**Solar crawling worm kit: product brief**

**Who and why**
- Parents and teachers want a small kit that shows sunlight doing work.
- A child of 8 or over builds a worm whose head and tail nod in turn and draw it along.
- We sell online. Most returns of such kits come from building mistakes and broken parts.

**What it must do**
- Run from one small solar panel, 1.1 V and 0.083 W in full sun, without a battery.
- Crawl at least 100 mm a minute on a smooth, level table in full sun, and keep moving in half sun.
- Head and tail each rise and fall by 8 mm or more against the body, tipping by no more than 10 degrees.

**Size and strength**
- At most 190 x 55 x 55 mm and 45 g when built.
- Takes a 6 N press from a thumb on the head, the tail or the panel's edge.
- Lives on sunny windowsills.

**Building**
- No soldering and no liquid glue. A small screwdriver is allowed.
- It must be impossible to reverse the wiring or to build the left and right sides out of step.

**Packing**
- The loose kit lies in a tray 25 mm deep, so that it posts as a thin parcel.
- The packed kit survives a 1 m drop.

**Safety**
- EN 71 and ASTM F963 for age 8 and over: no sharp points, and no leaded metal that a child handles.

**Volume and cost**
- 30,000 kits a year.
- Packed kit at most US$5 from the factory, with tooling spread over three years.
- Processes and suppliers are open.

The designer's answer:

**A tiny power budget**

The panel gives 1.1 V and 75 mA, or 0.083 W. An iron-core motor from a battery toy can ask for hundreds of milliamps to start, so it may never turn. I take a coreless motor, 6 mm across and 12 mm long, that runs free on 10 mA. At 10,000 rpm I estimate 0.02 mN m on 32 mA.

The worm must lift itself slowly. Everything else follows from a large reduction with little friction and from a light body.

**Making the ends nod without tipping**

The simplest end is one rigid arm hinged on a central tower. It tips as far as it swings, so to rise 8 mm within 10 degrees it must reach 8 / 0.175 = 46 mm from hinge to foot, with nothing to spare. Two bars tip the pod far less than they swing, and manage with 30 to 41 mm. So each end hangs on two bars, an upper neck and a lower strut, and the pod at the tip joins them.

The neck's pin is 33 mm from its pivot, and the strut is 27 mm long. Their pins are 9.2 mm apart in the head and 11 mm in the tail. Over the full swing the head tips 3 degrees and the tail 6. The tail's foot moves from 4.5 mm above the tower's sole to 5.8 mm below it, and the head's heel from 6.2 above to 4.4 below. Each travels about 10 mm. As they fall, the tail's foot sweeps 4.5 mm and the head's heel 3.7 mm toward the tower, and that sweep makes the stride.

**One crank for both ends**

A motor in each end would need a second gear train, and nothing would hold the two in time. Instead one shaft crosses the tower with a crank on each flank. Each crank pin, 3 mm off centre, carries two links in a V, one to the head's lever and one to the tail's. The links stand 99 to 119 degrees apart as the crank turns, so the ends nod about 110 degrees out of step from a single pin.

A 19 mm lever turns the 6 mm stroke into 6/19 rad, or 18 degrees. The links are 25.2 mm long and stay within about 20 degrees of square to the levers.

**Lifting 35 g with a hair of torque**

Each foot moves about 5.2 mm either side of its middle. Two such motions 110 degrees apart raise the tower at up to 5.2 x cos 55° = 3.0 mm per radian. If all 35 g rode on that, the crank would need 0.34 N x 3.0 mm = 1.0 mN m. With joint friction I estimate 2 mN m.

A worm gear would save wheels, but a small plastic one passes perhaps a third of the power: 0.02 x 256 x 0.33 = 1.7 mN m, which is too little. Four spur stages of 8 and 32 teeth give 256 to 1 and pass about two thirds: 3.4 mN m at 39 rpm. The motor then needs about 23 mA to walk, against 37 mA from the panel in half sun.

The teeth are module 0.5 on 10 mm centres. Three identical compound gears run on 1.2 mm steel pins. Their bores are 0.1 mm loose and bear over about 5.9 mm, so a wheel's rim can tilt by 0.14 mm; the wheels are 0.8 mm apart. All other bearings are plain moulded holes. Ball bearings would spend the cost target on loads of a few newtons.

**A thumb on the nose**

A 6 N press at a pod's tip acts as if at most 38 mm from the neck's pivot: 6 x 38 / 2 = 114 N mm on each of the two levers. At the crank's dead centre the gears cannot give way, so the levers take all of it. The outward stub of the lever is 3 x 2.5 mm, and the twist puts about 30 MPa of shear in it. ABS yields in shear near 23 MPa and polycarbonate near 35, so the levers are polycarbonate.

The lever's key in the neck is 3 x 2.4 mm, and the same twist puts 114 / (0.22 x 3 x 2.4²) = 30 MPa in it. It bears over 3.7 mm on half of each of its four sides, at least 0.9 mm long. That presses on the neck with at most 114 / (4 x 3.7 x 0.9² / 3) = 29 MPa, and ABS yields near 40.

Away from dead centre a slow press turns the gears back. A quick jab can put 2 x 6 N x 3 mm = 36 N mm on the output gear, or 4.5 N on a tooth at 8 mm radius. The wheel's teeth are 1.2 mm high, 0.7 mm thick at the root and 1.4 mm wide, so that is at worst 4.5 x 1.2 / (1.4 x 0.7² / 6) = 47 MPa. Acetal yields above 60.

**Moulding for a thin parcel**

At 30,000 kits a year every plastic piece is injection moulded. Printing would suit tens of kits. The shells, panel frame, cranks, caps, necks, struts, pods, links and spikes are ABS in a light-stabilised grade, and the gears are acetal. Walls are mostly about 1.2 mm, with draft along each pull.

The tower splits on its middle plane, so the bearings, gear seats and drums all draw one way. The deeper half is 22.6 mm from its foot to its peg tips. Spikes moulded on would take it to about 26 mm and out of the tray, and their droop would not draw with the shells. So all sixteen spikes are pressed in later. They have blunt tips, and a flat on each peg sets the way it curves.

To hold tool cost down, the head and tail share the same neck, strut and pair of levers, and both flanks share one crank and one cap.

**Fits that a child can push home**

A plain press fit in small plastic hubs is loose in one batch and cracks in the next. Here the pins bear on narrow crush ribs, 0.2 mm tight, with the rest of the hole free. A rib yields at about 10 N per millimetre, so a spike needs roughly 3 ribs x 3 mm x 10 N x 0.3 = 27 N.

The output shaft is 2 mm lead-free C10C steel, nickel plated, with both flats ground in one plane. Each crank has a matching flat in its socket, so the two cranks can only go on in step.

The levers' keys are square with one side cut back by 0.6 mm, and so are their holes in the necks. A plain square key would also enter a quarter turn off, where its link can still reach it, and the crank would jam. Now a lever turned a quarter is about 0.5 mm too wide for its hole. To push it home would take roughly 2 sides x 2 mm x 3.7 mm x 40 MPa x 0.3 = 178 N, against 4 ribs x 3.7 mm x 10 N x 0.3 = 44 N the right way. If one lever is half a turn off or of the wrong hand, its pin lies at least 34 mm from the shaft, and its link reaches only 25.2 + 3 = 28 mm.

**Panel, leads and plug**

The panel measures 25.2 x 27.4 mm and lies level behind the column in a frame. The frame's keel stands in the tower's roof on two pegs 8.8 mm apart. The panel is held by its own adhesive tape.

The motor comes with a keyed two-pole plug on its leads, so nobody solders or swaps them. The panel's header sits off centre in a window of the frame, and the panel seats one way round only. A fence keeps the leads off the gears, and no lead crosses a moving joint.

**Order of building, and opening it again**

- The right shell takes the gear pins, the motor, the output gear on its shaft, and then the compound gears, slowest first.
- The frame and struts are set in place. The left shell closes over them with two tapping screws.
- The panel and plug follow. The drive can be tried in the sun at this point.
- Cranks, links and caps go on each flank, then the necks with their levers, the pods and the spikes.

To reach the gears later, the builder must first pull the left crank and the left levers. I accept that, since there is no battery to change.

**Check against the brief**

- Supply of 1.1 V and 0.083 W, no battery: met.
- Crawl of 100 mm a minute: to be tested. I estimate a stride of 3.2 mm, so 3.2 x 39 = 125 mm. With half as much play again in every joint the stride falls to about 2.7 mm, which leaves 105.
- Half sun: to be tested; 23 mA needed against 37.
- Rise of 8 mm, tipping under 10 degrees: met against the tower, with 10 mm and at most 6.4 degrees.
- Size: met, about 166 x 46 x 49 mm as it stands, growing by a few millimetres in height as it walks.
- Mass of 45 g: met, 35 to 37 g.
- Press of 6 N: to be tested. The levers hold by calculation at room temperature with both sides loaded alike, at 30 MPa against 35. A hot windowsill and uneven play can use up that margin, so both must go into the sum, and the levers' stub and key may have to grow. The panel's edge isn't worked out yet: the frame's 1.1 mm floor and the keel on its pegs need a sum of their own. In a jab the weak spots are the output gear's seat on the shaft's flat, at about 50 MPa, and its teeth, at up to 47.
- No soldering or liquid glue, wiring that fits one way: met.
- Sides that cannot be built out of step: met by calculation. The cranks fit one way only. A lever a quarter turn off would need about 178 N to go in, and in any other wrong place its link cannot reach it.
- Tray of 25 mm: met, 22.6 mm.
- Drop of 1 m, sunlight, EN 71 and ASTM F963: to be tested.
- No leaded metal or sharp points: open. The shaft is lead-free and the spikes are blunt, but the gear pins, the screws and the solder on the panel and motor must be ordered lead-free too. The screws taper to 0.4 mm at the tip, so they need blunt ends.
- US$5: not costed. Before release I need quotes for the parts and packing, and for tools for 21 moulded shapes, spread over 90,000 kits. Shared pieces, plain bearings, ABS wherever it is strong enough and a motor without a gearbox serve it.

Two more weak spots remain. The gears' contact ratio is 1.27 but falls to 1.08 with all the play and 0.1 mm of moulding error. And there is no switch: shading the panel stops the worm.

design.py (build123d, millimetres) builds the pieces and their assembly, and ends with product, the parts list, where each made piece names the folder of its shop programs. Its other words: bodies: what moves as one, the first standing still; joins: how the copies of a body hold; joints: a tree, each at 0 in the pose drawn; loops: pins that close a linkage; couples: gears, screws, belts and cables; cables: drawn only; order: each copy with the way it comes from, and how far; show: about six seconds of the product at work; yearly: how many are made in a year; spec: the ratings, loads, sizes and flows of such a product; drives: what moves each axis. Part 1 of 2:

FILE: design.py
"""Solar crawling worm: a push-together toy whose head and tail nod in turn and draw it along.

Pieces that are moulded across the body are drawn in its side view: X along the body, Y up, Z out from the middle.
The worm's left is +x and its head is at -y. Both ends are drawn as the tail lies, and the head end is turned about.
"""
import math
from functools import cache

from build123d import *


# Moulding
WALL = 1.2
DRAFT = 1
CORE_DRAFT = 0.6  # on journals and in bores
BOSS_DRAFT = 1.5  # on deep bosses
PLAY = 0.2  # on the diameter of a running pin
GRIP, RIB_RELIEF = 0.2, 0.06  # across a press fit, its crush ribs are this much tight and the rest this much free
RIB_ANGLE, RIB_FLANK = 60, 0.4
END_PLAY = 0.15
LEAD_IN = 0.3
PEG_D, PEG_LENGTH, PEG_BOSS_D = 1.8, 2.5, 3.8

# Linkage
SHAFT = (0, 22.4)
THROW = 3
CRANK_ANGLE = 231
LINK = 25.2
LEVER = 19
LEVER_SET = 147.5  # from the neck's rails to the lever's pin
NECK_PIVOT = (33.5, 23.3)
NECK_TIP = (33, -2)  # the pod's pin, from the neck's pivot
STRUT_PIVOT = (36.7, 14)
STRUT = 27

# Tower
FLANK = 9.8
FLANK_ROUND = 1.4
BELLY_CENTRE, BELLY_R = (0, 23.2), 23
ROOF = 39.7
COLUMN_TOP, COLUMN_BACK, COLUMN_BROW = 48.6, -5.2, -11
CREST_AT, CREST_SIZE, CREST_HEIGHT = -7.9, (1.9, 7.6), 0.3
COLUMN_LEAN, COLUMN_R = 31.5, 12.7
COLUMN_SEAM, FLANK_SEAM, SEAM_WIDTH = 41.4, (-9.6, 5.5), 0.5
SHOULDER = [(19, 18), (19, 26), (4.5, 27.5), (COLUMN_BACK, 40.4)]
CHEST = [(-27.5, 26), (-20, 18)]
HUMP_HALF, HUMP_ROUND = 8.2, 3
HUMP_FRONT, HUMP_BACK, HUMP_FLOOR, HUMP_R = -10, 18.5, 20, 12
DRUM, DRUM_R, DRUM_RIBBED, DRUM_HALF = (23, 21), 8, 7.3, 10.5
DRUM_GROOVES = range(50, 131, 20)
DRUM_RIVETS, DRUM_RIVET_R, DRUM_RIVET_D = range(0, 241, 30), 5.2, 1
LUG_D, LUG_IN, LUG_OUT = 6, 5.1, 9.1
LUG_SECTOR, ARM_SECTOR = (-8, 36), (-82, -8)
ARM_OUT = 12.5
HEAD_ARM = [(21.5, 16.4), (25, 14.6), (35.8, 12), (36.5, 16), (25, 19)]
TAIL_ARM = [(22.5, 17), (26, 12.7), (36.5, 12.3), (36.5, 15.6), (26, 17)]
TUBE_D, TUBE_IN, TUBE_OUT = 4.8, 3.65, 13.7
DRUM_BOSS_D, DRUM_BOSS_OUT = 6.4, 13.2
FOOT_SIZE, FOOT_OUT, FOOT_INSTEP = (9, 5.4), 18.8, 3
TOES, TOE_PITCH, TOE_R, TOE_LENGTH = 4, 1.6, 0.55, 3
JOURNAL_D, JOURNAL_PLAY, JOURNAL_IN = 4.2, 0.15, 7.9
FRAME_PEGS = [(-0.8, 36.8), (8, 36.8)]
TOWER_PEG = (12, 17)
SCREW_D, SCREW_LENGTH, SCREW_HEAD, SCREW_SEAT, PILOT_D = 2, 6, 3.8, 1.3, 1.6  # TAPPING 2x6

# Drive
MODULE, PINION_TEETH, WHEEL_TEETH, SHIFT = 0.5, 8, 32, 0.3
BACKLASH = 0.14  # comes off the wheel's teeth
PINION_TIP, WHEEL_TIP = 2.65, 8.4  # contact ratio 1.27, and 1.08 with centres 0.22 wide: all the play and 0.1 of moulding error
STAGE = WHEEL_TEETH / PINION_TEETH
CENTRES = MODULE * (PINION_TEETH + WHEEL_TEETH) / 2
WHEEL_WIDTH, PINION_WIDTH, LAYER = 1.4, 2.4, 2.2
GEAR_HUB_D, GEAR_HUB_UP, GEAR_HUB_DOWN, GEAR_PLAY = 2.9, 1.5, 5, 0.1  # the hub reaches both ways from the wheel's underside
OUTPUT_LEVEL, OUTPUT_SEAT, GEAR_GATE = -0.9, 4, 3.8
OUTPUT_GATE = 1.8  # over the hub, inside the ring on which the left shell's post bears
OUTPUT_STOP, OUTPUT_STOP_D = (3, 25), 2.6
FIRST_GEAR, THIRD_GEAR_ANGLE, MOTOR_ANGLE = (-10.5, 25.4), 274, 84
GEAR_PIN_D, GEAR_PIN_LENGTH, GEAR_PIN_OUT = 1.2, 12, 3.1  # ISO2338 1.2x12
GEAR_BOSS_D, GEAR_STOP_D = 3.6, 2.7
SHAFT_D, SHAFT_FLAT, SHAFT_LENGTH = 2, 0.4, 20
MOTOR_D, MOTOR_LENGTH, MOTOR_FACE, MOTOR_SHAFT_D = 6, 12, 5.1, 0.8  # 0612 coreless can; its leads are drawn as cables from two tabs
MOTOR_CUP_D, MOTOR_CUP_RIM, MOTOR_COLLAR = 8.6, 1, 2

# Leads and plug
LEAD_ANGLE, LEAD_D = -20, 0.5
CLIP, CLIP_TOP, CLIP_POST_D, FENCE = (3.6, 32.9), 2.5, 1.6, (2.2, 10)
OUTLET_ANGLE, OUTLET_WIDTH, OUTLET_DEPTH = 52, 1.2, 4
HEADER_AT, HEADER_SIZE = (-5.5, 27.5), (4, 4.25, 2.9)  # JST SM02B-SRSS-TB, placed by the middle of its mouth
PLUG_NOSE, PLUG_GRIP, PLUG_KEY, PLUG_PITCH = (3, 3, 1.6), (4, 2, 2.8), (0.6, 0.3), 1  # JST SHR-02V-S-B
PLUG_TIGHT = 0.02  # the header's friction lock

# Crank, links and cap
CRANK_D, CRANK_IN, CRANK_OUT, CRANK_HUB = 14, 10.1, 11.5, 6
CRANK_RING = (5, 5.7)
CRANK_PIN_D, CRANK_PIN_OUT, CAP_PEG_D = 5, 16.9, 2.8
EYE_D, EYE_WIDTH = 14.4, 2.4
HEAD_EYE, TAIL_EYE = 11.7, 14.3
LINK_PLATE = 1.5
SLEEVE_D, SLEEVE_IN, SLEEVE_OUT = 5, 10.3, 14.1
TAIL_LINK_SET = [(8, TAIL_EYE), (21.5, SLEEVE_OUT - LINK_PLATE)]  # its arm slants in from the outer eye to the sleeve
HEAD_LINK_ARM = [(4, -4.6), (21, -3.2), (LINK, -2.3), (LINK, 2.3), (15, 2.7), (13.5, 4), (4, 4.4)]
LOUVRE_BLOCK = [(7.6, 0.9), (16.5, 0.7), (13.3, 3.8), (7, 4.1)]
LINK_RIB = [(7.6, -1.6), (21, -1.2), (21, -0.2), (7.7, -0.3)]
LOUVRES, LOUVRE_START, LOUVRE_PITCH = 3, 8.2, 1.9
NOTCHES, NOTCH_PITCH, CROSS_RIBS = 5, 2, 4
CAP_D, CAP_HEIGHT = 15, 5.3
CAP_STUDS, CAP_STUD_D, CAP_STUD_R, CAP_STUD_ANGLE = 3, 1.8, 4.4, 50

# Levers, neck and strut
SHANK_D, KEY, KEY_FLAT, KEY_CORNERS, KEY_PLAY, KEY_TIP = 3.8, 3, 0.6, 0.7, 0.04, 0.2
COLLAR_D, COLLAR_WIDTH = 4.4, 0.8
LEVER_X, LEVER_WIDTH, LEVER_THICK, LEVER_RISE, LEVER_CRANK = 16.4, 3, 2.5, 12.4, 19.5
KNOB_D, KNOB_IN, KNOB_OUT, LEVER_PIN_D, LEVER_PIN_IN = 5, 14.3, 20, 2.6, 9.6
NECK_HALF, RAIL_HEIGHT, NECK_TIP_D = 4.85, 5, 3.2
ARCH = [(8.5, 1.4), (19.3, 4.3), (28.2, 1.4)]
ARCH_FEET = [(10, 1.8), (27.4, 1.8), (24.6, 3.3), (24, 2), (14.6, 2), (14, 3.3)]
ARCH_DEPTH, ARCH_BEADS = 1.7, 9
RAIL_TAPER, RAIL_BACK = 26.5, [(29.8, 0.1), (27.8, 2.1), (12, 2.1)]
NECK_CHANNEL, NECK_WINDOW, CHANNEL_WIDTH = (3.4, 30.6), (12, 23), 7.25
STRUT_HALF, STRUT_HEIGHT, STRUT_TIP_D, STRUT_TAPER = 3.5, 4.3, 3.6, 6
STRUT_PIN_D, STRUT_PIN_LENGTH = 2.2, 2.8
POD_PIN_D, NECK_PIN_OUT, STRUT_PIN_OUT, POD_BOSS_D = 2, 6.3, 5.8, 4.2

# Pods, drawn from the neck's pin with X toward their tips
POD_HALF, CHEEK = 6.8, 8
HEAD_SIDE = [(-2.6, 4.8), (18.2, 5.7), (19.3, 4.4), (19.2, -0.8), (16.8, -2.2), (12.5, -6.9), (4, -8.8), (2.4, -9.8), (-0.7, -9.6), (-4.5, -4.6), (-2.6, -3)]
HEAD_MOUTH = [(-8, -12), (3.4, -12), (3.4, -3), (0, 3.55), (-8, 3.55)]
HEAD_CHEEK = [(-4.1, -4.6), (-0.5, -9.3), (2.3, -9.5), (3.9, -8.5), (12.3, -6.6), (15.5, -3), (2, -1.2)]
HEAD_WING, HEAD_WING_OUT, HEAD_FACET = [(-1.6, 2.6), (18.9, 2.9), (18.9, 4.4), (17.9, 5.5), (-1.6, 4.6)], 9, 5.2
HEAD_HOOD, HEAD_HOOD_HALF = [(-2.4, 4.2), (-2.4, 5.2), (18, 6.1), (19.1, 5.6), (19.6, 4.5), (19.6, -0.4), (18.6, -0.8), (17.6, 4.2)], 4.9
HEAD_FINS = [(1.6, 8.2, 18.9), (-0.1, 7.5, 18.6)]  # height, half width and reach of each fin
HEAD_FIN_START, TAIL_FIN_START = 3, 5
HEAD_STRUT_PIN = (0.2, -9.2)
HEAD_PEGS = [(8, 1.5), (15, 1.5)]
HEEL, HEEL_D, HEEL_HALF = (11.5, -6.4), 5, 4.4
TAIL_SIDE = [(-6, 3.6), (14.5, 3.5), (14.5, 2.4), (11.5, -4.6), (10.4, -8.4), (5, -11.6), (-0.5, -11.6), (-9, -9.9), (-10.6, -7.7), (-9.6, -5.4), (-6, -2.6)]
TAIL_MOUTH = [(-14, -15), (1, -15), (2.3, -10), (2.3, 2.35), (-1.3, 2.35), (-1.3, 6), (-14, 6)]
TAIL_CHEEK = [(-8.8, -9.6), (-0.5, -11.3), (3.5, -11.3), (10, -8.2), (10.9, -4.8), (-8.2, -4.8)]
TAIL_FINS = [(1.5, 8.1, 13.8), (-0.5, 7.9, 13), (-2.5, 7.7, 12.1)]
TAIL_STRUT_PIN = (-0.8, -11)
TAIL_PEGS = [(7.6, -1.1), (4.6, -5.8)]
TAIL_FOOT, TAIL_FOOT_D, TAIL_FOOT_OUT = (4.6, -10.8), 5, 13.6
GILL_PLATE = [(-5.4, -4.2), (3.6, -4.2), (3.6, 2.7), (-5.4, 2.7)]
GILL_AT, GILLS, GILL_PITCH, GILL_LENGTH, GILL_TILT = (-1, 1.3), 5, 1.1, 6.5, 10

# Spikes
SPIKE_RADII = [2.55, 2.38, 1.9, 1.3, 0.72]  # at even steps from root to tip
SHORT_SPIKE, LONG_SPIKE = (10.6, 3.6), (14, 4)  # length and droop
SPIKE_PEG_D, SPIKE_PEG_FLAT, SPIKE_PEG_LENGTH, SPIKE_SOCKET = 3.3, 0.35, 3, 3.2
SEAT_D = 5.4
# Place and height of each seat, and the roll that its flat gives the spike: degrees from curving straight down
TOWER_SPIKES = [((-15.2, 10.2), 10.4, 0), ((-8.7, 5.4), 11.6, 5), ((8.7, 5.4), 11.6, 35), ((15.2, 10.2), 10.4, 15)]
HEAD_SPIKES = [((2.6, -4.3), 9.6, -35), ((11, -3.2), 9, 15)]
TAIL_SPIKES = [((-9, -7.7), 8.3, -10), ((7.6, -6.5), 8.3, 65)]

# Panel and frame
FRAME_TOP, FRAME_UNDER, WING_TOP = 43.9, 41.8, 43.4
BAR_HALF, BAR_DEPTH = 20.4, 12.2
WING = [(18.6, 6.5), (16.2, 11), (15.4, 18), (15.5, 28), (16.6, 34.9)]
HORN = [(15, 35.8), (12, 34.3)]
PANEL_SIZE, PANEL_Y = (25.2, 27.4, 1.5), 19.3
PANEL_SEAT = 42.9
FINGERS, FINGER_PITCH = 7, 3.4
KEEL, KEEL_HOLE = 2.4, 2.6
KEEL_FRONT, KEEL_HEEL, KEEL_END = -4.5, (10.8, 32.8), 30
PLUG_ROOM = 6


def polar(centre, radius, angle):
    return centre[0] + radius * math.cos(math.radians(angle)), centre[1] + radius * math.sin(math.radians(angle))


def bearing(a, b):
    return math.degrees(math.atan2(b[1] - a[1], b[0] - a[0]))


def turned(point, angle, origin=(0, 0)):
    return polar(origin, math.hypot(*point), bearing((0, 0), point) + angle)


def opposite(point):
    return -point[0], point[1]


def meet(a, from_a, b, from_b):
    """The point at the two distances from a and b that lies left of the line from a to b."""
    span = math.dist(a, b)
    return polar(a, from_a, bearing(a, b) + math.degrees(math.acos((from_a**2 + span**2 - from_b**2) / (2 * from_a * span))))


def meshed(wheel, wheel_angle, pinion):
    """The angle at which a pinion's teeth stand in a wheel's gaps."""
    line = bearing(wheel, pinion)
    return line + 180 - (180 - (line - wheel_angle) * WHEEL_TEETH) / PINION_TEETH


class End:
    """Where the links of one end lie, with its crank pin and pod given as seen from the tail's side."""

    def __init__(self, crank_pin, strut_pin):
        self.lever_pin = meet(crank_pin, LINK, NECK_PIVOT, LEVER)
        self.link_angle = bearing(crank_pin, self.lever_pin)
        self.neck_angle = bearing(NECK_PIVOT, self.lever_pin) - LEVER_SET
        self.neck_pin = turned(NECK_TIP, self.neck_angle, NECK_PIVOT)
        self.strut_pin = meet(self.neck_pin, math.hypot(*strut_pin), STRUT_PIVOT, STRUT)
        self.strut_angle = bearing(STRUT_PIVOT, self.strut_pin)
        self.pod_angle = bearing(self.neck_pin, self.strut_pin) - bearing((0, 0), strut_pin)


CRANK_PIN = polar(SHAFT, THROW, CRANK_ANGLE)
HEAD, TAIL = End(opposite(CRANK_PIN), HEAD_STRUT_PIN), End(CRANK_PIN, TAIL_STRUT_PIN)
THIRD_GEAR = polar(SHAFT, CENTRES, THIRD_GEAR_ANGLE)
GEARS = [FIRST_GEAR, meet(THIRD_GEAR, CENTRES, FIRST_GEAR, CENTRES), THIRD_GEAR]
GEAR_LEVELS = [OUTPUT_LEVEL + LAYER * k for k in (3, 2, 1)]
MOTOR = polar(FIRST_GEAR, CENTRES, MOTOR_ANGLE)
GEAR_ANGLES = [meshed(SHAFT, CRANK_ANGLE, THIRD_GEAR)]
for wheel_at, pinion_at in ((GEARS[2], GEARS[1]), (GEARS[1], GEARS[0]), (GEARS[0], MOTOR)):
    GEAR_ANGLES.insert(0, meshed(wheel_at, GEAR_ANGLES[0], pinion_at))
ROTOR_ANGLE = GEAR_ANGLES.pop(0)
DRUMS = [DRUM, opposite(DRUM)]
LEVER_PIN = polar((0, 0), LEVER, 90 + LEVER_CRANK)
KEY_ANGLE = LEVER_SET - 90 - LEVER_CRANK
OUTPUT_HUB_END = END_PLAY - CRANK_HUB
SHAFT_FLATS = [(OUTPUT_LEVEL + WHEEL_WIDTH - OUTPUT_SEAT, SHAFT_LENGTH / 2), (-SHAFT_LENGTH / 2, OUTPUT_HUB_END)]
FRAME_BOSS = KEEL / 2 + 0.05
HUMP_CENTRE = (HUMP_BACK - HUMP_R, ROOF - HUMP_R)
KEEL_SLOT = [(KEEL_FRONT - 0.1, ROOF + 0.3), (KEEL_FRONT - 0.1, ROOF - 2.5), polar(KEEL_HEEL, 0.15, -65), polar((KEEL_END, FRAME_UNDER), 0.15, -65)]
OUTLET = [turned((HUMP_R + r, side * OUTLET_WIDTH / 2), OUTLET_ANGLE, HUMP_CENTRE) for r, side in ((-2, -1), (1, -1), (1, 1), (-2, 1))]
PLUG_AT = (*HEADER_AT, PANEL_SEAT - HEADER_SIZE[2] / 2)
BAR_Y = COLUMN_BACK + BAR_DEPTH / 2 + 0.05


def level(z):
    return Plane.XY.offset(z)


def stud(places, d, start, end, taper=CORE_DRAFT, mode=Mode.ADD):
    """Round bosses or holes, d across at the height start and narrowing toward the height end."""
    height, upright = abs(end - start), (Align.CENTER, Align.CENTER, Align.MIN)
    with Locations(*(Location((*at, start), (0 if end > start else 180, 0, 0)) for at in places)):
        if taper:
            Cone(d / 2, d / 2 - height * math.tan(math.radians(taper)), height, align=upright, mode=mode)
        else:
            Cylinder(d / 2, height, align=upright, mode=mode)


def peg(places, d, start, end):
    """Straight pegs with a lead-in on their tips."""
    way = math.copysign(LEAD_IN, end - start)
    stud(places, d, start, end - way, 0)
    stud(places, d, end - way, end, 30)


def rib(edge, heading):
    """The section of a narrow crush rib: it yields at about 10 N a millimetre, long before the hub round it would crack."""
    return [edge, *(polar(edge, RIB_FLANK, heading + 180 + side * RIB_ANGLE / 2) for side in (-1, 1))]


def socket(places, d, start, end, cored_to=None):
    """Straight holes with a lead-in at their mouths; past its seat a hole may be cored on, with draft."""
    stud(places, d, start, end, 0, Mode.SUBTRACT)
    if cored_to is not None:
        stud(places, d, end, cored_to, CORE_DRAFT, Mode.SUBTRACT)
    stud(places, d + LEAD_IN, start, start + math.copysign(LEAD_IN + 0.1, end - start), 27, Mode.SUBTRACT)


def ribbed_socket(places, d, start, end, heading=0, flat=0, taper=0):
    """Twelve-sided holes for pins d across, which bear on three crush ribs. With a flat toward heading, a pin goes in one way round only."""
    depth = abs(end - start)
    mouth = d + RIB_RELIEF + 2 * depth * math.tan(math.radians(taper))
    with BuildPart(mode=Mode.PRIVATE) as core:
        slab([polar((0, 0), mouth / 2 / math.cos(math.radians(15)), angle) for angle in range(15, 360, 30)], 0, depth, taper)
        with BuildSketch():
            if flat:
                with Locations((d + RIB_RELIEF / 2 - flat, 0)):
                    Rectangle(d, d)
            for angle, back in ((0, flat), (120, 0), (240, 0)):
                Polygon(*rib(polar((0, 0), (d - GRIP) / 2 - back, angle), angle + 180), align=None)
        extrude(amount=depth, mode=Mode.SUBTRACT)
        stud([(0, 0)], mouth + LEAD_IN, 0, LEAD_IN + 0.1 + flat, 45)
    with Locations(*(Pos(*at, start) * Rot(0, 0, heading) * Rot(0 if end > start else 180, 0, 0) for at in places)):
        add(core.part, mode=Mode.SUBTRACT)


def peg_sockets(places, start, cored_to):
    """Sockets for the pegs that join two halves, cored on past their seats."""
    ribbed_socket(places, PEG_D, start, start + PEG_LENGTH)
    stud(places, PEG_D - 2 * GRIP, start + PEG_LENGTH, cored_to, CORE_DRAFT, Mode.SUBTRACT)


def spike_sockets(seats, inside):
    """A blind socket in each seat, in a boss that goes on inward from the height inside."""
    for at, height, roll in seats:
        floor = height - SPIKE_SOCKET
        stud([at], SEAT_D, inside, floor - WALL)
        ribbed_socket([at], SPIKE_PEG_D, height, floor, roll + 90, SPIKE_PEG_FLAT)


def outline(points, z=0, inset=0):
    """A polygon at the height z, facing up."""
    area = sum(a[0] * b[1] - a[1] * b[0] for a, b in zip(points, points[1:] + points[:1]))
    with BuildSketch(level(z)) as sketch:
        Polygon(*(points if area > 0 else points[::-1]), align=None)
        if inset:
            offset(amount=-inset, kind=Kind.INTERSECTION)
    return sketch.sketch


def slab(points, start, end, taper=DRAFT, inset=0, mode=Mode.ADD):
    """A polygon drawn up from the height start to the height end, with drafted sides."""
    with BuildPart() as plate:
        extrude(outline(points, start, inset), end - start)
        if taper:
            draft(plate.faces().sort_by(Axis.Z)[1:-1], level(start), taper)
    add(plate.part, mode=mode)


def sector(centre, radius, angles, z):
    with BuildSketch(level(z)) as sketch:
        with BuildLine():
            ThreePointArc(*(polar(centre, radius, a) for a in (angles[0], sum(angles) / 2, angles[1])))
            Polyline(polar(centre, radius, angles[1]), centre, polar(centre, radius, angles[0]))
        make_face()
    return sketch.sketch


def teeth(count, shift, tip, z, backlash=0):
    """An involute gear's outline at the height z, with a tooth on +X."""
    pitch, pressure = MODULE * count / 2, math.radians(20)
    base, root = pitch * math.cos(pressure), pitch - MODULE * (1.3 - shift)
    thickness = MODULE * (math.pi / 2 + 2 * shift * math.tan(pressure)) - backlash

    def flank(r, side):
        roll = math.acos(min(base / r, 1))
        half = thickness / (2 * pitch) + math.tan(pressure) - pressure - math.tan(roll) + roll
        return polar((0, 0), r, side * math.degrees(half))

    with BuildSketch() as tooth:
        with BuildLine():
            for side in (-1, 1):
                ThreePointArc(*(flank(r, side) for r in (base, (base + tip) / 2, tip)))
            Line(flank(tip, -1), flank(tip, 1))
            Polyline(flank(base, -1), flank(root - 0.2, -1), flank(root - 0.2, 1), flank(base, 1))
        make_face()
    with BuildSketch(level(z)) as sketch:
        Circle(root)
        with PolarLocations(0, count):
            add(tooth.sketch)
    return sketch.sketch


def key_section(across, z, angle=0):
    """The square of a lever's key, with its corners cut off inside the shank. The side toward angle is cut back, so the key can't enter a quarter turn off."""
    with BuildSketch(level(z)) as sketch:
        with Locations(polar((0, 0), -KEY_FLAT / 2, angle)):
            Rectangle(across - KEY_FLAT, across, rotation=angle)
        Rectangle(across + KEY_CORNERS, across + KEY_CORNERS, rotation=angle + 45, mode=Mode.INTERSECT)
    return sketch.sketch


def is_corner(part, edge):
    """True where the two faces at an edge meet at an angle."""
    a, b = (f.normal_at(edge @ 0.5) for f in part.faces() if edge in f.edges())
    return a.dot(b) < 0.9


def mirrored(piece):
    with BuildPart() as other:
        add(mirror(piece, Plane.XY, mode=Mode.PRIVATE))
    return other.part


# Tower


@cache
def tower_body(inset=0):
    """One half of the tower with its column, hump and drums; with an inset, the room inside."""
    with BuildPart() as body:
        with BuildSketch():
            with Locations(BELLY_CENTRE):
                Circle(BELLY_R - inset)
                Rectangle(3 * BELLY_R, BELLY_R, align=(Align.CENTER, Align.MIN), mode=Mode.SUBTRACT)
            add(outline([*SHOULDER, (COLUMN_BACK, COLUMN_TOP), (COLUMN_BROW - 4, COLUMN_TOP), *CHEST], inset=inset))
        extrude(amount=FLANK - inset)
        draft(body.faces().sort_by(Axis.Z)[1:-1], Plane.XY, DRAFT)
        if not inset:
            fillet(body.edges().group_by(Axis.Z)[-1], FLANK_ROUND)
        # The column's face is round and leans back
        axis = polar((COLUMN_BROW, COLUMN_TOP), COLUMN_R, -COLUMN_LEAN)
        with BuildSketch(Plane(axis, x_dir=polar((0, 0), 1, 180 - COLUMN_LEAN), z_dir=polar((0, 0), 1, 90 - COLUMN_LEAN))):
            Rectangle(2 * COLUMN_R, 4 * COLUMN_R, align=(Align.MIN, Align.CENTER))
            Circle(COLUMN_R - inset, mode=Mode.SUBTRACT)
        extrude(amount=COLUMN_TOP, both=True, mode=Mode.SUBTRACT)
        with BuildPart() as hump:
            with BuildSketch():
                with Locations((HUMP_BACK - inset, ROOF - inset)):
                    Rectangle(HUMP_BACK - HUMP_FRONT, ROOF - HUMP_FLOOR, align=Align.MAX)
                fillet(vertices().group_by(Axis.Y)[-1].sort_by(Axis.X)[-1], HUMP_R - inset)
            extrude(amount=HUMP_HALF - inset)
            draft(hump.faces().sort_by(Axis.Z)[1:-1], Plane.XY, DRAFT)
            fillet(hump.edges().group_by(Axis.Z)[-1], HUMP_ROUND - inset)
        stud(DRUMS, 2 * (DRUM_R - 0.3 - inset), 0, DRUM_HALF - inset, BOSS_DRAFT)
    return body.part


def drum_sector(angles, way):
    """A range of angles on the tail's drum (way 1), or the same range on the head's (way -1)."""
    return angles if way > 0 else (180 - angles[1], 180 - angles[0])


@cache
def shell():
    """What both tower shells share."""
    foot_y = FOOT_SIZE[1] / 2
    with BuildPart() as part:
        add(tower_body())
        for way, arm in ((1, TAIL_ARM), (-1, HEAD_ARM)):
            def here(point):
                return way * point[0], point[1]

            drum, pivot, tube = here(DRUM), here(NECK_PIVOT), here(STRUT_PIVOT)
            # Ribbed band of the drum
            with BuildPart():
                stud([drum], 2 * DRUM_R + 0.2, 0, DRUM_RIBBED)
                for angle in DRUM_GROOVES:
                    groove = [polar(drum, r, angle + a) for r, a in ((DRUM_R - 0.2, 0), (DRUM_R + 0.5, -7), (DRUM_R + 0.5, 7))]
                    extrude(outline(groove), DRUM_RIBBED, dir=(*polar((0, 0), -0.012, angle), 1), mode=Mode.SUBTRACT)
                    extrude(outline(groove, DRUM_RIBBED - 0.1), 0.2, mode=Mode.SUBTRACT)
            # Lands that draw toward the core under the lug and the arm
            extrude(sector(drum, DRUM_R + 0.3, drum_sector(LUG_SECTOR, way), LUG_OUT), -LUG_OUT, taper=DRAFT)
            extrude(sector(drum, DRUM_R + 0.4, drum_sector((ARM_SECTOR[0], ARM_SECTOR[1] + 3), way), DRUM_HALF), -DRUM_HALF, taper=BOSS_DRAFT)
            # Room for the neck's hub, and a lug for the lever's shank
            stud([pivot], LUG_D + 0.7, 0, LUG_IN, DRAFT, Mode.SUBTRACT)
            with BuildSketch(level(LUG_OUT)):
                with Locations(pivot):
                    Circle(LUG_D / 2)
                    Rectangle(4, LUG_D - 1.3, rotation=bearing(pivot, drum), align=(Align.MIN, Align.CENTER))
            extrude(amount=LUG_IN - LUG_OUT, taper=CORE_DRAFT)
            socket([pivot], SHANK_D + PLAY, LUG_OUT, LUG_IN)
            # Drum's end with its rings and rivets, and the arm and tube that carry the strut
            stud([drum], 2 * DRUM_R - 2, DRUM_HALF, DRUM_HALF + 0.6)
            stud([drum], 2 * DRUM_R - 4, DRUM_HALF + 0.6, DRUM_HALF + 0.2, 20, Mode.SUBTRACT)
            stud([drum], DRUM_BOSS_D + 2.2, DRUM_HALF, DRUM_HALF + 1.1, 10)
            stud([here(polar(DRUM, DRUM_RIVET_R, angle)) for angle in DRUM_RIVETS], DRUM_RIVET_D, DRUM_HALF + 0.2, DRUM_HALF + 0.55, 25)
            with BuildPart() as bar:
                slab([here(p) for p in arm], DRUM_HALF, ARM_OUT)
                chamfer(bar.edges().group_by(Axis.Z)[-1], 0.5)
            with BuildPart() as knobs:
                stud([drum], DRUM_BOSS_D, DRUM_HALF, DRUM_BOSS_OUT, 4)
                stud([tube], TUBE_D, DRUM_HALF, TUBE_OUT)
                fillet([e for e in knobs.edges().filter_by(GeomType.CIRCLE) if e.center().Z > ARM_OUT], 0.4)
            stud([tube], TUBE_D, DRUM_HALF, TUBE_IN)
            socket([tube], STRUT_PIN_D + PLAY, TUBE_IN, TUBE_IN + STRUT_PIN_LENGTH, ARM_OUT - 0.5)
        stud([STRUT_PIVOT], TUBE_D - 2, TUBE_OUT, TUBE_OUT - 0.3, 20, Mode.SUBTRACT)
        for at, height, _ in TOWER_SPIKES:
            stud([at], SEAT_D, FLANK - 3, height)
        # Outrigger foot with its ribs and toes
        with BuildPart() as foot:
            with BuildSketch():
                with Locations((0, foot_y)):
                    SlotOverall(*FOOT_SIZE)
            extrude(amount=FOOT_OUT, taper=CORE_DRAFT)
            stud([((k - (TOES - 1) / 2) * TOE_PITCH, FOOT_SIZE[1] - 0.4) for k in range(TOES)], TOE_PITCH - 0.2, FLANK - 1, FOOT_OUT, DRAFT)
            instep = Plane((0, FOOT_SIZE[1], FOOT_OUT - FOOT_INSTEP), x_dir=(1, 0, 0), z_dir=(0, 1, 1.1))
            split(bisect_by=instep, keep=Keep.BOTTOM)
            with Locations(Location(instep) * Pos(0, -2.3, -0.1)):
                with GridLocations(TOE_PITCH, 0, TOES, 1):
                    Cylinder(TOE_R, TOE_LENGTH, rotation=(90, 0, 0))
        # A lens-shaped crest on the column
        with BuildPart():
            with BuildSketch(Plane((CREST_AT, COLUMN_TOP + CREST_HEIGHT, 0), x_dir=(1, 0, 0), z_dir=(0, *polar((0, 0), 1, DRAFT)))):
                Ellipse(*CREST_SIZE)
            extrude(amount=-2 * CREST_HEIGHT)
            split(bisect_by=Plane.XY)
        # Seam lines round the column and down its flank
        with BuildPart(mode=Mode.SUBTRACT):
            with Locations((COLUMN_BACK - 1.5, COLUMN_SEAM, 0)):
                Box(20, SEAM_WIDTH, FLANK + 1, align=(Align.MAX, Align.CENTER, Align.MIN))
            add(tower_body(SEAM_WIDTH / 2), mode=Mode.SUBTRACT)
        with Locations((FLANK_SEAM[0], COLUMN_SEAM - 0.6, FLANK)):
            Box(SEAM_WIDTH, FLANK_SEAM[1], 0.4, align=(Align.CENTER, Align.MAX, Align.CENTER), mode=Mode.SUBTRACT)
        add(tower_body(WALL), mode=Mode.SUBTRACT)
        with BuildPart(mode=Mode.SUBTRACT):
            with BuildSketch():
                with Locations((0, foot_y)):
                    SlotOverall(FOOT_SIZE[0] - 2 * WALL, FOOT_SIZE[1] - 2 * WALL)
            extrude(amount=FOOT_OUT - WALL, taper=CORE_DRAFT)
            split(bisect_by=instep.offset(-WALL), keep=Keep.BOTTOM)
        spike_sockets(TOWER_SPIKES, FLANK - 1)
        # Slot in the roof for the frame's keel
        extrude(outline(KEEL_SLOT), FRAME_BOSS + 0.05, mode=Mode.SUBTRACT)
        stud(FRAME_PEGS, PEG_BOSS_D, HUMP_HALF - 1, FRAME_BOSS)
        stud([TOWER_PEG], PEG_BOSS_D, FLANK - 1, 0)
    return part.part


@cache
def make_left_shell():
    """The cover half: it takes the screws' heads, the pegs and the tips of the gear pins."""
    with BuildPart() as part:
        add(shell())
        stud([SHAFT], JOURNAL_D + 2 * WALL, FLANK - 1, JOURNAL_IN)
        # A post keeps the output gear on its seat
        stud([OUTPUT_STOP], OUTPUT_STOP_D, FLANK - 1, OUTPUT_LEVEL + WHEEL_WIDTH + END_PLAY)
        socket([SHAFT], JOURNAL_D + JOURNAL_PLAY, FLANK, JOURNAL_IN)
        for place, height in zip(GEARS, GEAR_LEVELS):
            face = height + GEAR_HUB_UP + END_PLAY
            stud([place], GEAR_STOP_D, FLANK - 1, face)
            socket([place], GEAR_PIN_D + 0.04, face, height + GEAR_PIN_OUT + 0.1)
        # Collar round the motor's face, open toward the first gear
        with BuildPart():
            stud([MOTOR], MOTOR_CUP_D, FLANK - 1, MOTOR_FACE - MOTOR_COLLAR, BOSS_DRAFT)
            add(tower_body(WALL / 2), mode=Mode.INTERSECT)
            extrude(sector(MOTOR, MOTOR_CUP_D, (MOTOR_ANGLE + 116, MOTOR_ANGLE + 244), 0), FLANK, taper=CORE_DRAFT, mode=Mode.SUBTRACT)
        socket([MOTOR], MOTOR_D + END_PLAY, MOTOR_FACE - MOTOR_COLLAR, MOTOR_FACE, FLANK - WALL)
        peg_sockets(FRAME_PEGS, FRAME_BOSS, HUMP_HALF - WALL - 0.6)
        peg_sockets([TOWER_PEG], 0, FLANK - WALL)
        stud(DRUMS, SCREW_HEAD + 2.9, DRUM_HALF - 1, 0)
        stud(DRUMS, SCREW_HEAD + 0.6, DRUM_BOSS_OUT, SCREW_SEAT, mode=Mode.SUBTRACT)
        stud(DRUMS, SCREW_D + 0.2, SCREW_SEAT, 0, 0, Mode.SUBTRACT)
    return part.part


@cache
def make_right_shell():
    """The half in which the drive is built up."""
    motor_end = MOTOR_LENGTH - MOTOR_FACE
    with BuildPart() as part:
        add(shell())
        # One long bearing takes the output gear's hub from inside and the crank's from outside
        thrust = END_PLAY - OUTPUT_LEVEL
        stud([SHAFT], JOURNAL_D + 2 * WALL + 0.3, FLANK - 1, thrust, DRAFT)
        for mouth, way in ((thrust, 1), (FLANK, -1)):
            socket([SHAFT], JOURNAL_D + JOURNAL_PLAY, mouth, mouth + way, CRANK_HUB)
        for place, height in zip(GEARS, GEAR_LEVELS):
            face = GEAR_HUB_DOWN + END_PLAY - height
            stud([place], GEAR_BOSS_D, FLANK - 1, face, BOSS_DRAFT)
            ribbed_socket([place], GEAR_PIN_D, face, GEAR_PIN_LENGTH - GEAR_PIN_OUT - height, taper=CORE_DRAFT)
        # Motor cup, slotted for the leads
        with BuildPart():
            stud([MOTOR], MOTOR_CUP_D, FLANK - 1, MOTOR_CUP_RIM, BOSS_DRAFT)
            add(tower_body(WALL / 2), mode=Mode.INTERSECT)
            with BuildSketch():
                with Locations(MOTOR):
                    Rectangle(MOTOR_D, 2.2, rotation=LEAD_ANGLE, align=(Align.MIN, Align.CENTER))
                    Circle(MOTOR_D / 2 - 0.7)
            extrude(amount=FLANK, taper=DRAFT, mode=Mode.SUBTRACT)
        ribbed_socket([MOTOR], MOTOR_D, MOTOR_CUP_RIM, motor_end, LEAD_ANGLE + 180, taper=CORE_DRAFT)
        # A fence keeps the leads from the gears, a post nips them against it, and they leave by a notch that the keel shuts
        fence = CLIP[1] - LEAD_D
        extrude(outline([(FENCE[0], fence - 1), (FENCE[1], fence - 1), (FENCE[1], fence), (FENCE[0], fence)], HUMP_HALF - 1), CLIP_TOP - HUMP_HALF + 1, taper=CORE_DRAFT)
        stud([(CLIP[0], CLIP[1] + LEAD_D + CLIP_POST_D / 2)], CLIP_POST_D, HUMP_HALF - 1, CLIP_TOP)
        slab(OUTLET, 0, OUTLET_DEPTH, mode=Mode.SUBTRACT)
        stud(FRAME_PEGS, KEEL_HOLE - END_PLAY, FRAME_BOSS, 0.1 - FRAME_BOSS)
        peg(FRAME_PEGS, PEG_D, 0.1 - FRAME_BOSS, -FRAME_BOSS - PEG_LENGTH)
        peg([TOWER_PEG], PEG_D, 0, -PEG_LENGTH)
        stud(DRUMS, 2 * SCREW_D + 0.4, DRUM_HALF - 1, 0)
        socket(DRUMS, PILOT_D, 0, 1, SCREW_LENGTH + 1)
        stud(DRUMS, DRUM_BOSS_D - 2.8, DRUM_BOSS_OUT, DRUM_BOSS_OUT - 0.5, 20, Mode.SUBTRACT)
        stud(DRUMS, 2, DRUM_BOSS_OUT, SCREW_LENGTH + 2.5, 2, Mode.SUBTRACT)
    return mirrored(part.part)


# Panel


@cache
def make_panel_frame():
    """Drawn upright, as it sits on the tower."""
    bar_height = 2 * (FRAME_TOP - FRAME_UNDER)
    with BuildPart() as part:
        with BuildSketch(level(FRAME_UNDER)):
            with BuildLine():
                Spline(*WING)
                Polyline(WING[-1], *HORN, (0, HORN[-1][1]), (0, BAR_Y), (WING[0][0], BAR_Y), WING[0])
            make_face()
            mirror(about=Plane.YZ)
        extrude(amount=WING_TOP - FRAME_UNDER)
        fillet([e for e in part.edges().filter_by(Axis.Z) if e.center().Y > 30], 0.9)
        fillet([e for e in part.edges().group_by(Axis.Z)[-1] if e.center().Y > WING[0][1]], 0.8)
        # Cross bar with an oval vent on each end
        with BuildSketch(Plane.YZ):
            with Locations((BAR_Y, FRAME_UNDER)):
                SlotOverall(BAR_DEPTH, bar_height)
        extrude(amount=BAR_HALF, both=True)
        for way in (1, -1):
            with BuildSketch(Plane.YZ.offset(way * BAR_HALF)):
                with Locations((BAR_Y, FRAME_UNDER)):
                    SlotOverall(BAR_DEPTH - 1.8, bar_height - 1.6)
                    SlotOverall(BAR_DEPTH - 4.6, bar_height - 3.2, mode=Mode.SUBTRACT)
            extrude(amount=-way * 0.35, mode=Mode.SUBTRACT)
        with BuildSketch(level(ROOF)):
            with Locations((0, BAR_Y - 0.6)):
                RectangleRounded(2 * BAR_HALF - 3.2, BAR_DEPTH - 4.2, 0.8)
        extrude(amount=FRAME_TOP - WALL - ROOF, taper=DRAFT, mode=Mode.SUBTRACT)
        # A keel stiffens the wing and stands in the tower's roof, on two pegs of the shells
        with BuildPart():
            with BuildSketch(level(PANEL_SEAT)):
                with Locations((0, KEEL_FRONT)):
                    Rectangle(KEEL + 0.1, KEEL_END - KEEL_FRONT, align=(Align.CENTER, Align.MIN))
            extrude(amount=KEEL_HEEL[1] - PANEL_SEAT, taper=CORE_DRAFT)
            with BuildSketch(Plane.YZ):
                Polygon(KEEL_HEEL, (KEEL_END, KEEL_HEEL[1]), (KEEL_END, FRAME_UNDER), align=None)
                with Locations(*FRAME_PEGS):
                    Circle(KEEL_HOLE / 2)
            extrude(amount=KEEL, both=True, mode=Mode.SUBTRACT)
        # Pocket for the panel
        with BuildSketch(level(PANEL_SEAT)):
            with Locations((0, PANEL_Y)):
                Rectangle(PANEL_SIZE[0] + 0.4, PANEL_SIZE[1] + 0.4)
        extrude(amount=2, mode=Mode.SUBTRACT)
        # Window for the panel's header and its plug; it lies off centre, so the panel seats one way round only
        with BuildSketch(level(PANEL_SEAT)):
            with Locations((HEADER_AT[0], HEADER_AT[1] - PLUG_ROOM)):
                RectangleRounded(HEADER_SIZE[0] + 0.6, PLUG_ROOM + HEADER_SIZE[1] + 0.3, 0.3, align=(Align.CENTER, Align.MIN))
        extrude(amount=FRAME_UNDER - PANEL_SEAT, mode=Mode.SUBTRACT)
    return part.part


def plug_nose(tight=0, mode=Mode.ADD):
    """The part of the plug that goes into the header, with the rib that keys it."""
    Box(PLUG_NOSE[0] - tight, *PLUG_NOSE[1:], align=(Align.CENTER, Align.MIN, Align.CENTER), mode=mode)
    with Locations((0, 0, PLUG_NOSE[2] / 2)):
        Box(PLUG_KEY[0], PLUG_NOSE[1], PLUG_KEY[1], align=(Align.CENTER, Align.MIN, Align.MIN), mode=mode)


@cache
def make_solar_panel():
    width, length, thick = PANEL_SIZE
    with BuildPart() as part:
        Box(width, length, thick, align=(Align.CENTER, Align.CENTER, Align.MIN))
        chamfer(part.edges().group_by(Axis.Z)[-1], 1.4, 0.6, reference=part.faces().sort_by(Axis.Z)[-1])
        # The cells' collector fingers
        with Locations((0, 0, thick)):
            with GridLocations(FINGER_PITCH, 0, FINGERS, 1):
                Box(0.15, length - 3.2, 0.1)
        # Two-pole header on the board's underside
        with Locations(Vector(PLUG_AT) - Vector(0, PANEL_Y, PANEL_SEAT)):
            Box(*HEADER_SIZE, align=(Align.CENTER, Align.MIN, Align.CENTER))
            plug_nose(PLUG_TIGHT, Mode.SUBTRACT)
    return part.part


@cache
def make_plug():
    with BuildPart() as part:
        Box(*PLUG_GRIP, align=(Align.CENTER, Align.MAX, Align.CENTER))
        plug_nose()
        with BuildSketch(Plane.XZ.offset(PLUG_GRIP[1])):
            with GridLocations(PLUG_PITCH, 0, 2, 1):
                Circle(LEAD_D / 2 + 0.05)
        extrude(amount=-1, mode=Mode.SUBTRACT)
    return part.part


# Drive


@cache
def make_motor():
    with BuildPart() as part:
        stud([(0, 0)], MOTOR_D, 0, -MOTOR_LENGTH, 0)
        chamfer(part.edges().filter_by(GeomType.CIRCLE), 0.2)
        stud([(0, 0)], MOTOR_SHAFT_D + 0.04, 0, -3, 0, Mode.SUBTRACT)
        with Locations((0.6, 0.55, -MOTOR_LENGTH), (0.6, -0.55, -MOTOR_LENGTH)):
            Box(1, 0.5, 1.2, align=(Align.CENTER, Align.CENTER, Align.MAX))
    return part.part


@cache
def make_motor_rotor():
    with BuildPart() as part:
        stud([(0, 0)], MOTOR_SHAFT_D, -2.95, 1, 0)
        extrude(teeth(PINION_TEETH, SHIFT, PINION_TIP, 0.2), PINION_WIDTH)
    return part.part


@cache
def make_compound_gear():
    with BuildPart() as part:
        extrude(teeth(WHEEL_TEETH, -SHIFT, WHEEL_TIP, 0, BACKLASH), WHEEL_WIDTH)
        extrude(teeth(PINION_TEETH, SHIFT, PINION_TIP, 0), -PINION_WIDTH)
        stud([(0, 0)], GEAR_HUB_D, WHEEL_WIDTH, GEAR_HUB_UP)
        stud([(0, 0)], GEAR_HUB_D, -PINION_WIDTH, -GEAR_HUB_DOWN)
        for mouth in (GEAR_HUB_UP, -GEAR_HUB_DOWN):
            socket([(0, 0)], GEAR_PIN_D + GEAR_PLAY, mouth, 0)
    return part.part


@cache
def make_output_gear():
    """Its hub is a journal in the right shell. The flat in its bore stops on the shaft's shoulder."""
    hub_end = OUTPUT_HUB_END - OUTPUT_LEVEL
    with BuildPart() as part:
        extrude(teeth(WHEEL_TEETH, -SHIFT, WHEEL_TIP, 0, BACKLASH), WHEEL_WIDTH)
        stud([(0, 0)], JOURNAL_D, 0, hub_end)
        chamfer(part.edges().group_by(Axis.Z)[0], 0.2)
        ribbed_socket([(0, 0)], SHAFT_D, WHEEL_WIDTH, WHEEL_WIDTH - OUTPUT_SEAT, flat=SHAFT_FLAT)
        ribbed_socket([(0, 0)], SHAFT_D, hub_end, WHEEL_WIDTH - OUTPUT_SEAT)
    return part.part


@cache
def make_gear_pin():
    with BuildPart() as part:
        stud([(0, 0)], GEAR_PIN_D, 0, GEAR_PIN_LENGTH, 0)
        chamfer(part.edges().filter_by(GeomType.CIRCLE), 0.1)
    return part.part


@cache
def make_output_shaft():
    """Both flats lie in one plane, so the cranks go on in phase and no other way."""
    with BuildPart() as part:
        Cylinder(SHAFT_D / 2, SHAFT_LENGTH)
        chamfer(part.edges().filter_by(GeomType.CIRCLE), 0.2)
        for start, end in SHAFT_FLATS:
            with Locations((SHAFT_D / 2 - SHAFT_FLAT, 0, start)):
                Box(SHAFT_D, SHAFT_D, end - start, align=(Align.MIN, Align.CENTER, Align.MIN), mode=Mode.SUBTRACT)
    return part.part


@cache
def make_screw():
    with BuildPart() as part:
        with BuildSketch(Plane.XZ):
            head = SCREW_HEAD / 2
            Polygon((0, -SCREW_LENGTH), (0.2, -SCREW_LENGTH), (SCREW_D / 2, 1.6 - SCREW_LENGTH), (SCREW_D / 2, 0), (head, 0), (head, 0.95), (1.3, 1.65), (0, 1.65), align=None)
        revolve(axis=Axis.Z)
        with Locations((0, 0, 1.65)):
            for angle in (0, 90):
                Box(2, 0.5, 1.8, rotation=(0, 0, angle), mode=Mode.SUBTRACT)
    return part.part


@cache
def make_crank():
    pin = [(THROW, 0)]
    with BuildPart() as part:
        stud([(0, 0)], CRANK_D, CRANK_IN, CRANK_OUT)
        chamfer(part.edges().group_by(Axis.Z)[-1], 0.3)
        with BuildSketch(level(CRANK_OUT)):
            Circle(CRANK_RING[1])
            Circle(CRANK_RING[0], mode=Mode.SUBTRACT)
        extrude(amount=-0.25, mode=Mode.SUBTRACT)
        stud([(0, 0)], JOURNAL_D, CRANK_IN, CRANK_HUB)
        stud(pin, CRANK_PIN_D, CRANK_OUT, CRANK_IN, 0)
        stud(pin, CRANK_PIN_D, CRANK_OUT, CRANK_PIN_OUT)
        chamfer(part.edges().group_by(Axis.Z)[-1] + part.edges().group_by(Axis.Z)[0], 0.2)
        # The socket's flat lies toward the pin
        ribbed_socket([(0, 0)], SHAFT_D, CRANK_HUB, SHAFT_LENGTH / 2, flat=SHAFT_FLAT)
        ribbed_socket(pin, CAP_PEG_D, CRANK_PIN_OUT, CRANK_OUT)
    return part.part


@cache
def make_hub_cap():
    rim = CAP_D / 2
    with BuildPart() as part:
        with BuildSketch(Plane.XZ):
            with BuildLine():
                Polyline((rim - 0.5, 1.1), (rim - 0.02, 0.9), (rim, 0), (rim - 1.3, 0), (rim - 1.5, 0.6))
                ThreePointArc((rim - 0.5, 1.1), (5.9, 2.5), (4.3, 3.5))
                Line((4.3, 3.5), (3.9, 3.4))
                Line((3.9, 3.4), (3.7, 3.9))
                ThreePointArc((3.7, 3.9), (2, 4.9), (0, CAP_HEIGHT))
                Line((0, CAP_HEIGHT), (0, CAP_HEIGHT - WALL))
                ThreePointArc((0, CAP_HEIGHT - WALL), (3.4, 2.6), (rim - 1.5, 0.6))
            make_face()
        revolve(axis=Axis.Z)
        with BuildPart() as studs:
            stud([polar((0, 0), CAP_STUD_R, CAP_STUD_ANGLE + 360 / CAP_STUDS * k) for k in range(CAP_STUDS)], CAP_STUD_D, 2.5, 4.2, 3)
            fillet(studs.edges().group_by(Axis.Z)[-1], 0.65)
        stud([(0, 0)], CAP_PEG_D + 0.9, CAP_HEIGHT - 0.8, 0)
        peg([(0, 0)], CAP_PEG_D, 0, -4)
    return part.part


# Links


def link_ends(eye):
    """A link's eye, from the height eye outward, and its sleeve."""
    stud([(0, 0)], EYE_D, eye, eye + EYE_WIDTH, 0)
    stud([(LINK, 0)], SLEEVE_D, SLEEVE_OUT - LINK_PLATE, SLEEVE_IN)
    stud([(LINK, 0)], SLEEVE_D, SLEEVE_OUT - LINK_PLATE, SLEEVE_OUT)
    with BuildSketch(level(eye)) as relief:
        Circle(EYE_D / 2 - WALL)
        Circle(CRANK_PIN_D / 2 + WALL + 0.1, mode=Mode.SUBTRACT)
    extrude(relief.sketch, EYE_WIDTH - LINK_PLATE, mode=Mode.SUBTRACT)
    socket([(0, 0)], CRANK_PIN_D + PLAY, eye, eye + EYE_WIDTH)
    socket([(LINK, 0)], LEVER_PIN_D + PLAY, SLEEVE_OUT, SLEEVE_IN)


@cache
def make_right_head_link():
    with BuildPart() as part:
        extrude(outline(HEAD_LINK_ARM, SLEEVE_OUT - LINK_PLATE), LINK_PLATE)
        # A louvred block along the upper edge, and a rib with studs along the lower
        slab(LOUVRE_BLOCK, SLEEVE_OUT, SLEEVE_OUT + 0.7, 10)
        for k in range(LOUVRES):
            x = LOUVRE_START + LOUVRE_PITCH * k
            extrude(outline([(x + 1, 1.4), (x + 1.9, 1.4), (x + 0.7, 3.4), (x - 0.2, 3.4)], SLEEVE_OUT + 0.7), -0.5, mode=Mode.SUBTRACT)
        slab(LINK_RIB, SLEEVE_OUT, SLEEVE_OUT + 0.5, 10)
        with Locations(*[(LOUVRE_START + NOTCH_PITCH * k, -2.9 + 0.1 * k, SLEEVE_OUT) for k in range(LOUVRES)]):
            Box(1.1, 1.3, 0.7)
        link_ends(HEAD_EYE)
    return part.part


def make_left_head_link():
    return mirrored(make_right_head_link())

@cache
def make_left_tail_link():
    (x0, z0), (x1, z1) = TAIL_LINK_SET
    face = Plane((x0, 0, z0 + EYE_WIDTH - 0.3), x_dir=(x1 - x0, 0, SLEEVE_OUT - z0 - EYE_WIDTH + 0.3), z_dir=(z0 + EYE_WIDTH - 0.3 - SLEEVE_OUT, 0, x1 - x0))
    with BuildPart() as part:
        notched = [(x0 + x + NOTCH_PITCH * k, y + 0.1 * k) for k in range(NOTCHES) for x, y in ((0, -3.9), (1.2, -3.85), (1.6, -3.3))]
        extrude(outline([(4, -4), *notched, (22.5, -2.8), (LINK, -2.3), (LINK, 2.3), (21, 2.8), (4, 3.9)], z1), 5)
        with BuildSketch(Plane.XZ):
            Polygon((0, z0), (x0, z0), (x1, z1), (LINK + 1, z1), (LINK + 1, SLEEVE_OUT), (x1, SLEEVE_OUT), (x0, face.origin.Z), (0, face.origin.Z), align=None)
        extrude(amount=5, both=True, mode=Mode.INTERSECT)
        # A long groove, and a sunk panel with cross ribs
        with BuildSketch(face):
            with Locations((6.8, -1.9)):
                SlotOverall(12, 1, rotation=2)
            Polygon((0.6, -0.4), (12.6, -0.1), (12.6, 1.8), (0.6, 2.6), align=None)
            with Locations(*[(2 + LOUVRE_PITCH * k, 1.9) for k in range(CROSS_RIBS)]):
                Rectangle(0.9, 2.2, mode=Mode.SUBTRACT)
        extrude(amount=0.4, dir=(0, 0, -1), mode=Mode.SUBTRACT)
        link_ends(TAIL_EYE)
    return part.part


def make_right_tail_link():
    return mirrored(make_left_tail_link())


@cache
def make_lever():
    """The tail's left lever and the head's right one; Y runs up its arm."""
    half, outer = LEVER_THICK / 2, LEVER_X + LEVER_WIDTH / 2
    pin_x, pin_y = LEVER_PIN
    with BuildPart() as part:
        with BuildSketch(Plane.ZY):
            Polygon((LUG_OUT + END_PLAY, -LEVER_WIDTH / 2), (outer, -LEVER_WIDTH / 2), (outer, LEVER), (outer - LEVER_WIDTH, LEVER), (outer - LEVER_WIDTH, LEVER_WIDTH / 2), (LUG_OUT + END_PLAY, LEVER_WIDTH / 2), align=None)
            corners = sorted((v for v in vertices() if LUG_OUT + 1 < v.X and v.Y < LEVER_RISE), key=lambda v: v.Y)
            fillet(corners[0], 3.2)
            fillet([v for v in vertices() if abs(v.X - corners[1].X) + abs(v.Y - corners[1].Y) < 0.01], 0.9)
        extrude(amount=10, both=True)
        with BuildSketch():
            Polygon((-half, -3), (half, -3), (half, LEVER_RISE + 0.5), (pin_x + 1.2, pin_y + 0.6), (pin_x - 0.6, pin_y - 2.1), (-half, LEVER_RISE - 0.6), align=None)
            fillet([v for v in vertices() if abs(v.Y - LEVER_RISE) < 1], 4.5)
        extrude(amount=KNOB_OUT, mode=Mode.INTERSECT)
        ends = [f for f in part.faces() if f.center().Z < LUG_OUT + 0.2 or (f.center().X < pin_x + 0.5)]
        fillet([e for e in part.edges() if not any(e in f.edges() for f in ends) and e.length > 0.01 and is_corner(part.part, e)], 0.55)
        stud([(0, 0)], COLLAR_D, LUG_OUT + END_PLAY, LUG_OUT + END_PLAY + COLLAR_WIDTH, 10)
        stud([(0, 0)], SHANK_D, LUG_OUT + END_PLAY, NECK_HALF, 0)
        extrude(key_section(KEY, NECK_HALF), KEY_TIP - NECK_HALF, taper=CORE_DRAFT)
        chamfer(part.edges().group_by(Axis.Z)[0], LEAD_IN)
        with BuildPart() as knob:
            stud([LEVER_PIN], KNOB_D, KNOB_IN, outer + 0.4, 0)
            fillet(knob.edges().group_by(Axis.Z)[-1], 0.3)
            stud([LEVER_PIN], KNOB_D - 1.2, outer + 0.4, KNOB_OUT, 0)
            fillet(knob.edges().group_by(Axis.Z)[-1], 1.3)
        peg([LEVER_PIN], LEVER_PIN_D, KNOB_IN, LEVER_PIN_IN)
    return part.part


def make_mirror_lever():
    return mirrored(make_lever())


@cache
def make_neck():
    top, tip_r = RAIL_HEIGHT / 2, NECK_TIP_D / 2
    with BuildPart() as part:
        with BuildSketch():
            with BuildLine():
                Line((0, top), (0, -top))
                tip = ThreePointArc(*(polar(NECK_TIP, tip_r, a) for a in (-100, -10, 78)))
                Polyline((0, -top), (RAIL_TAPER, -top), tip @ 0)
                Polyline(tip @ 1, *RAIL_BACK, (0, top))
            make_face()
        extrude(amount=NECK_HALF, taper=CORE_DRAFT)
        stud([(0, 0)], LUG_D, 0, NECK_HALF)
        # A beaded arch over each rail
        with BuildSketch(level(NECK_HALF - WALL - 0.2)):
            with BuildLine(mode=Mode.PRIVATE):
                spine = ThreePointArc(*ARCH)
            SlotArc(spine, ARCH_DEPTH)
            for k in range(1, ARCH_BEADS):
                at, along = spine @ (k / ARCH_BEADS + 0.02), spine % (k / ARCH_BEADS + 0.02)
                with Locations(at + Vector(-along.Y, along.X) * (ARCH_DEPTH / 2 + 0.1)):
                    Circle(0.42, mode=Mode.SUBTRACT)
            Polygon(*ARCH_FEET, align=None)
        extrude(amount=WALL + 0.2)
        peg([NECK_TIP], POD_PIN_D, NECK_HALF, NECK_PIN_OUT)
        # The key drives on its four flats; a crush rib on each holds it in
        extrude(key_section(KEY + KEY_PLAY, NECK_HALF, KEY_ANGLE), -NECK_HALF, taper=CORE_DRAFT, mode=Mode.SUBTRACT)
        with BuildSketch():
            for turn, back in ((0, KEY_FLAT), (90, 0), (180, 0), (270, 0)):
                Polygon(*rib(polar((0, 0), (KEY - GRIP) / 2 - back, KEY_ANGLE + turn), KEY_ANGLE + turn + 180), align=None)
        extrude(amount=NECK_HALF)
        stud([(0, 0)], KEY + 0.6, NECK_HALF, NECK_HALF - 0.6, 40, Mode.SUBTRACT)
        mirror(about=Plane.XY)
        add(neck_channel(), mode=Mode.SUBTRACT)
    return part.part


def neck_channel(reach=6):
    """The room between the neck's rails, which widens upward, and the window in the floor that ties them."""
    floor = WALL - RAIL_HEIGHT / 2
    with BuildPart() as room:
        for (start, end), depth, taper in ((NECK_CHANNEL, floor - reach, -CORE_DRAFT), (NECK_WINDOW, 2 * WALL, CORE_DRAFT)):
            with BuildSketch(Plane.XZ.offset(-floor)):
                with Locations(((start + end) / 2, 0)):
                    Rectangle(end - start, CHANNEL_WIDTH)
            extrude(amount=depth, taper=taper)
    return room.part


@cache
def make_strut():
    top, tip_r = STRUT_HEIGHT / 2, STRUT_TIP_D / 2
    with BuildPart() as part:
        with BuildSketch(Plane.XZ):
            with Locations((STRUT / 2, STRUT_HALF - WALL / 2), (STRUT / 2, WALL / 2 - STRUT_HALF)):
                Rectangle(STRUT + 8, WALL)
        extrude(amount=top + 0.5, both=True, taper=CORE_DRAFT)
        with BuildSketch():
            with BuildLine():
                ThreePointArc((0, top), (-top, 0), (0, -top))
                ThreePointArc((STRUT, -tip_r), (STRUT + tip_r, 0), (STRUT, tip_r))
                Polyline((0, -top), (STRUT - STRUT_TAPER, -top), (STRUT, -tip_r))
                Polyline((STRUT, tip_r), (STRUT - STRUT_TAPER, top), (0, top))
            make_face()
        extrude(amount=STRUT_HALF + 1, both=True, mode=Mode.INTERSECT)
        stud([(0, 0), (STRUT, 0)], STRUT_TIP_D - 0.6, 0.6 - STRUT_HALF, STRUT_HALF - 0.6, 0)
        for way in (1, -1):
            peg([(0, 0)], STRUT_PIN_D, way * (STRUT_HALF - 0.6), way * (TUBE_IN + STRUT_PIN_LENGTH))
            peg([(STRUT, 0)], POD_PIN_D, way * (STRUT_HALF - 0.6), way * STRUT_PIN_OUT)
    return part.part


# Pods


def pod_inside(side, mouth, strut_pin, pegs, spikes):
    """Hollows a pod's half, opens it toward the tower, and adds its bosses and sockets."""
    inner = POD_HALF - WALL
    slab(side, 0, inner, inset=WALL, mode=Mode.SUBTRACT)
    slab(mouth, 0, inner, mode=Mode.SUBTRACT)
    stud([(0, 0)], POD_BOSS_D, inner + 0.1, NECK_HALF + END_PLAY)
    # The strut's pin lies low, in an ear of the side wall, so the pod pitches as it falls and sweeps its foot toward the tower
    for face in (STRUT_HALF + END_PLAY, CHEEK - 0.3):
        stud([strut_pin], POD_BOSS_D, inner, face)
    stud(pegs, PEG_BOSS_D, inner + 0.1, 0)
    spike_sockets(spikes, inner)
    socket([(0, 0)], POD_PIN_D + PLAY, NECK_HALF + END_PLAY, NECK_PIN_OUT + END_PLAY)
    socket([strut_pin], POD_PIN_D + PLAY, STRUT_HALF + END_PLAY, STRUT_PIN_OUT + END_PLAY)


def pod_cheek(cheek, spikes):
    """The raised plate with the seats of a pod's two spikes."""
    slab(cheek, POD_HALF - 0.1, CHEEK - 0.3, 10)
    for at, height, _ in spikes:
        stud([at], SEAT_D, POD_HALF - WALL, height)


def fin(start, height, out, reach):
    slab([(start, height - 0.6), (reach - 0.6, height - 0.6), (reach, height + 0.3), (reach - 1, height + 0.6), (start, height + 0.6)], POD_HALF - 0.1, out, 4)
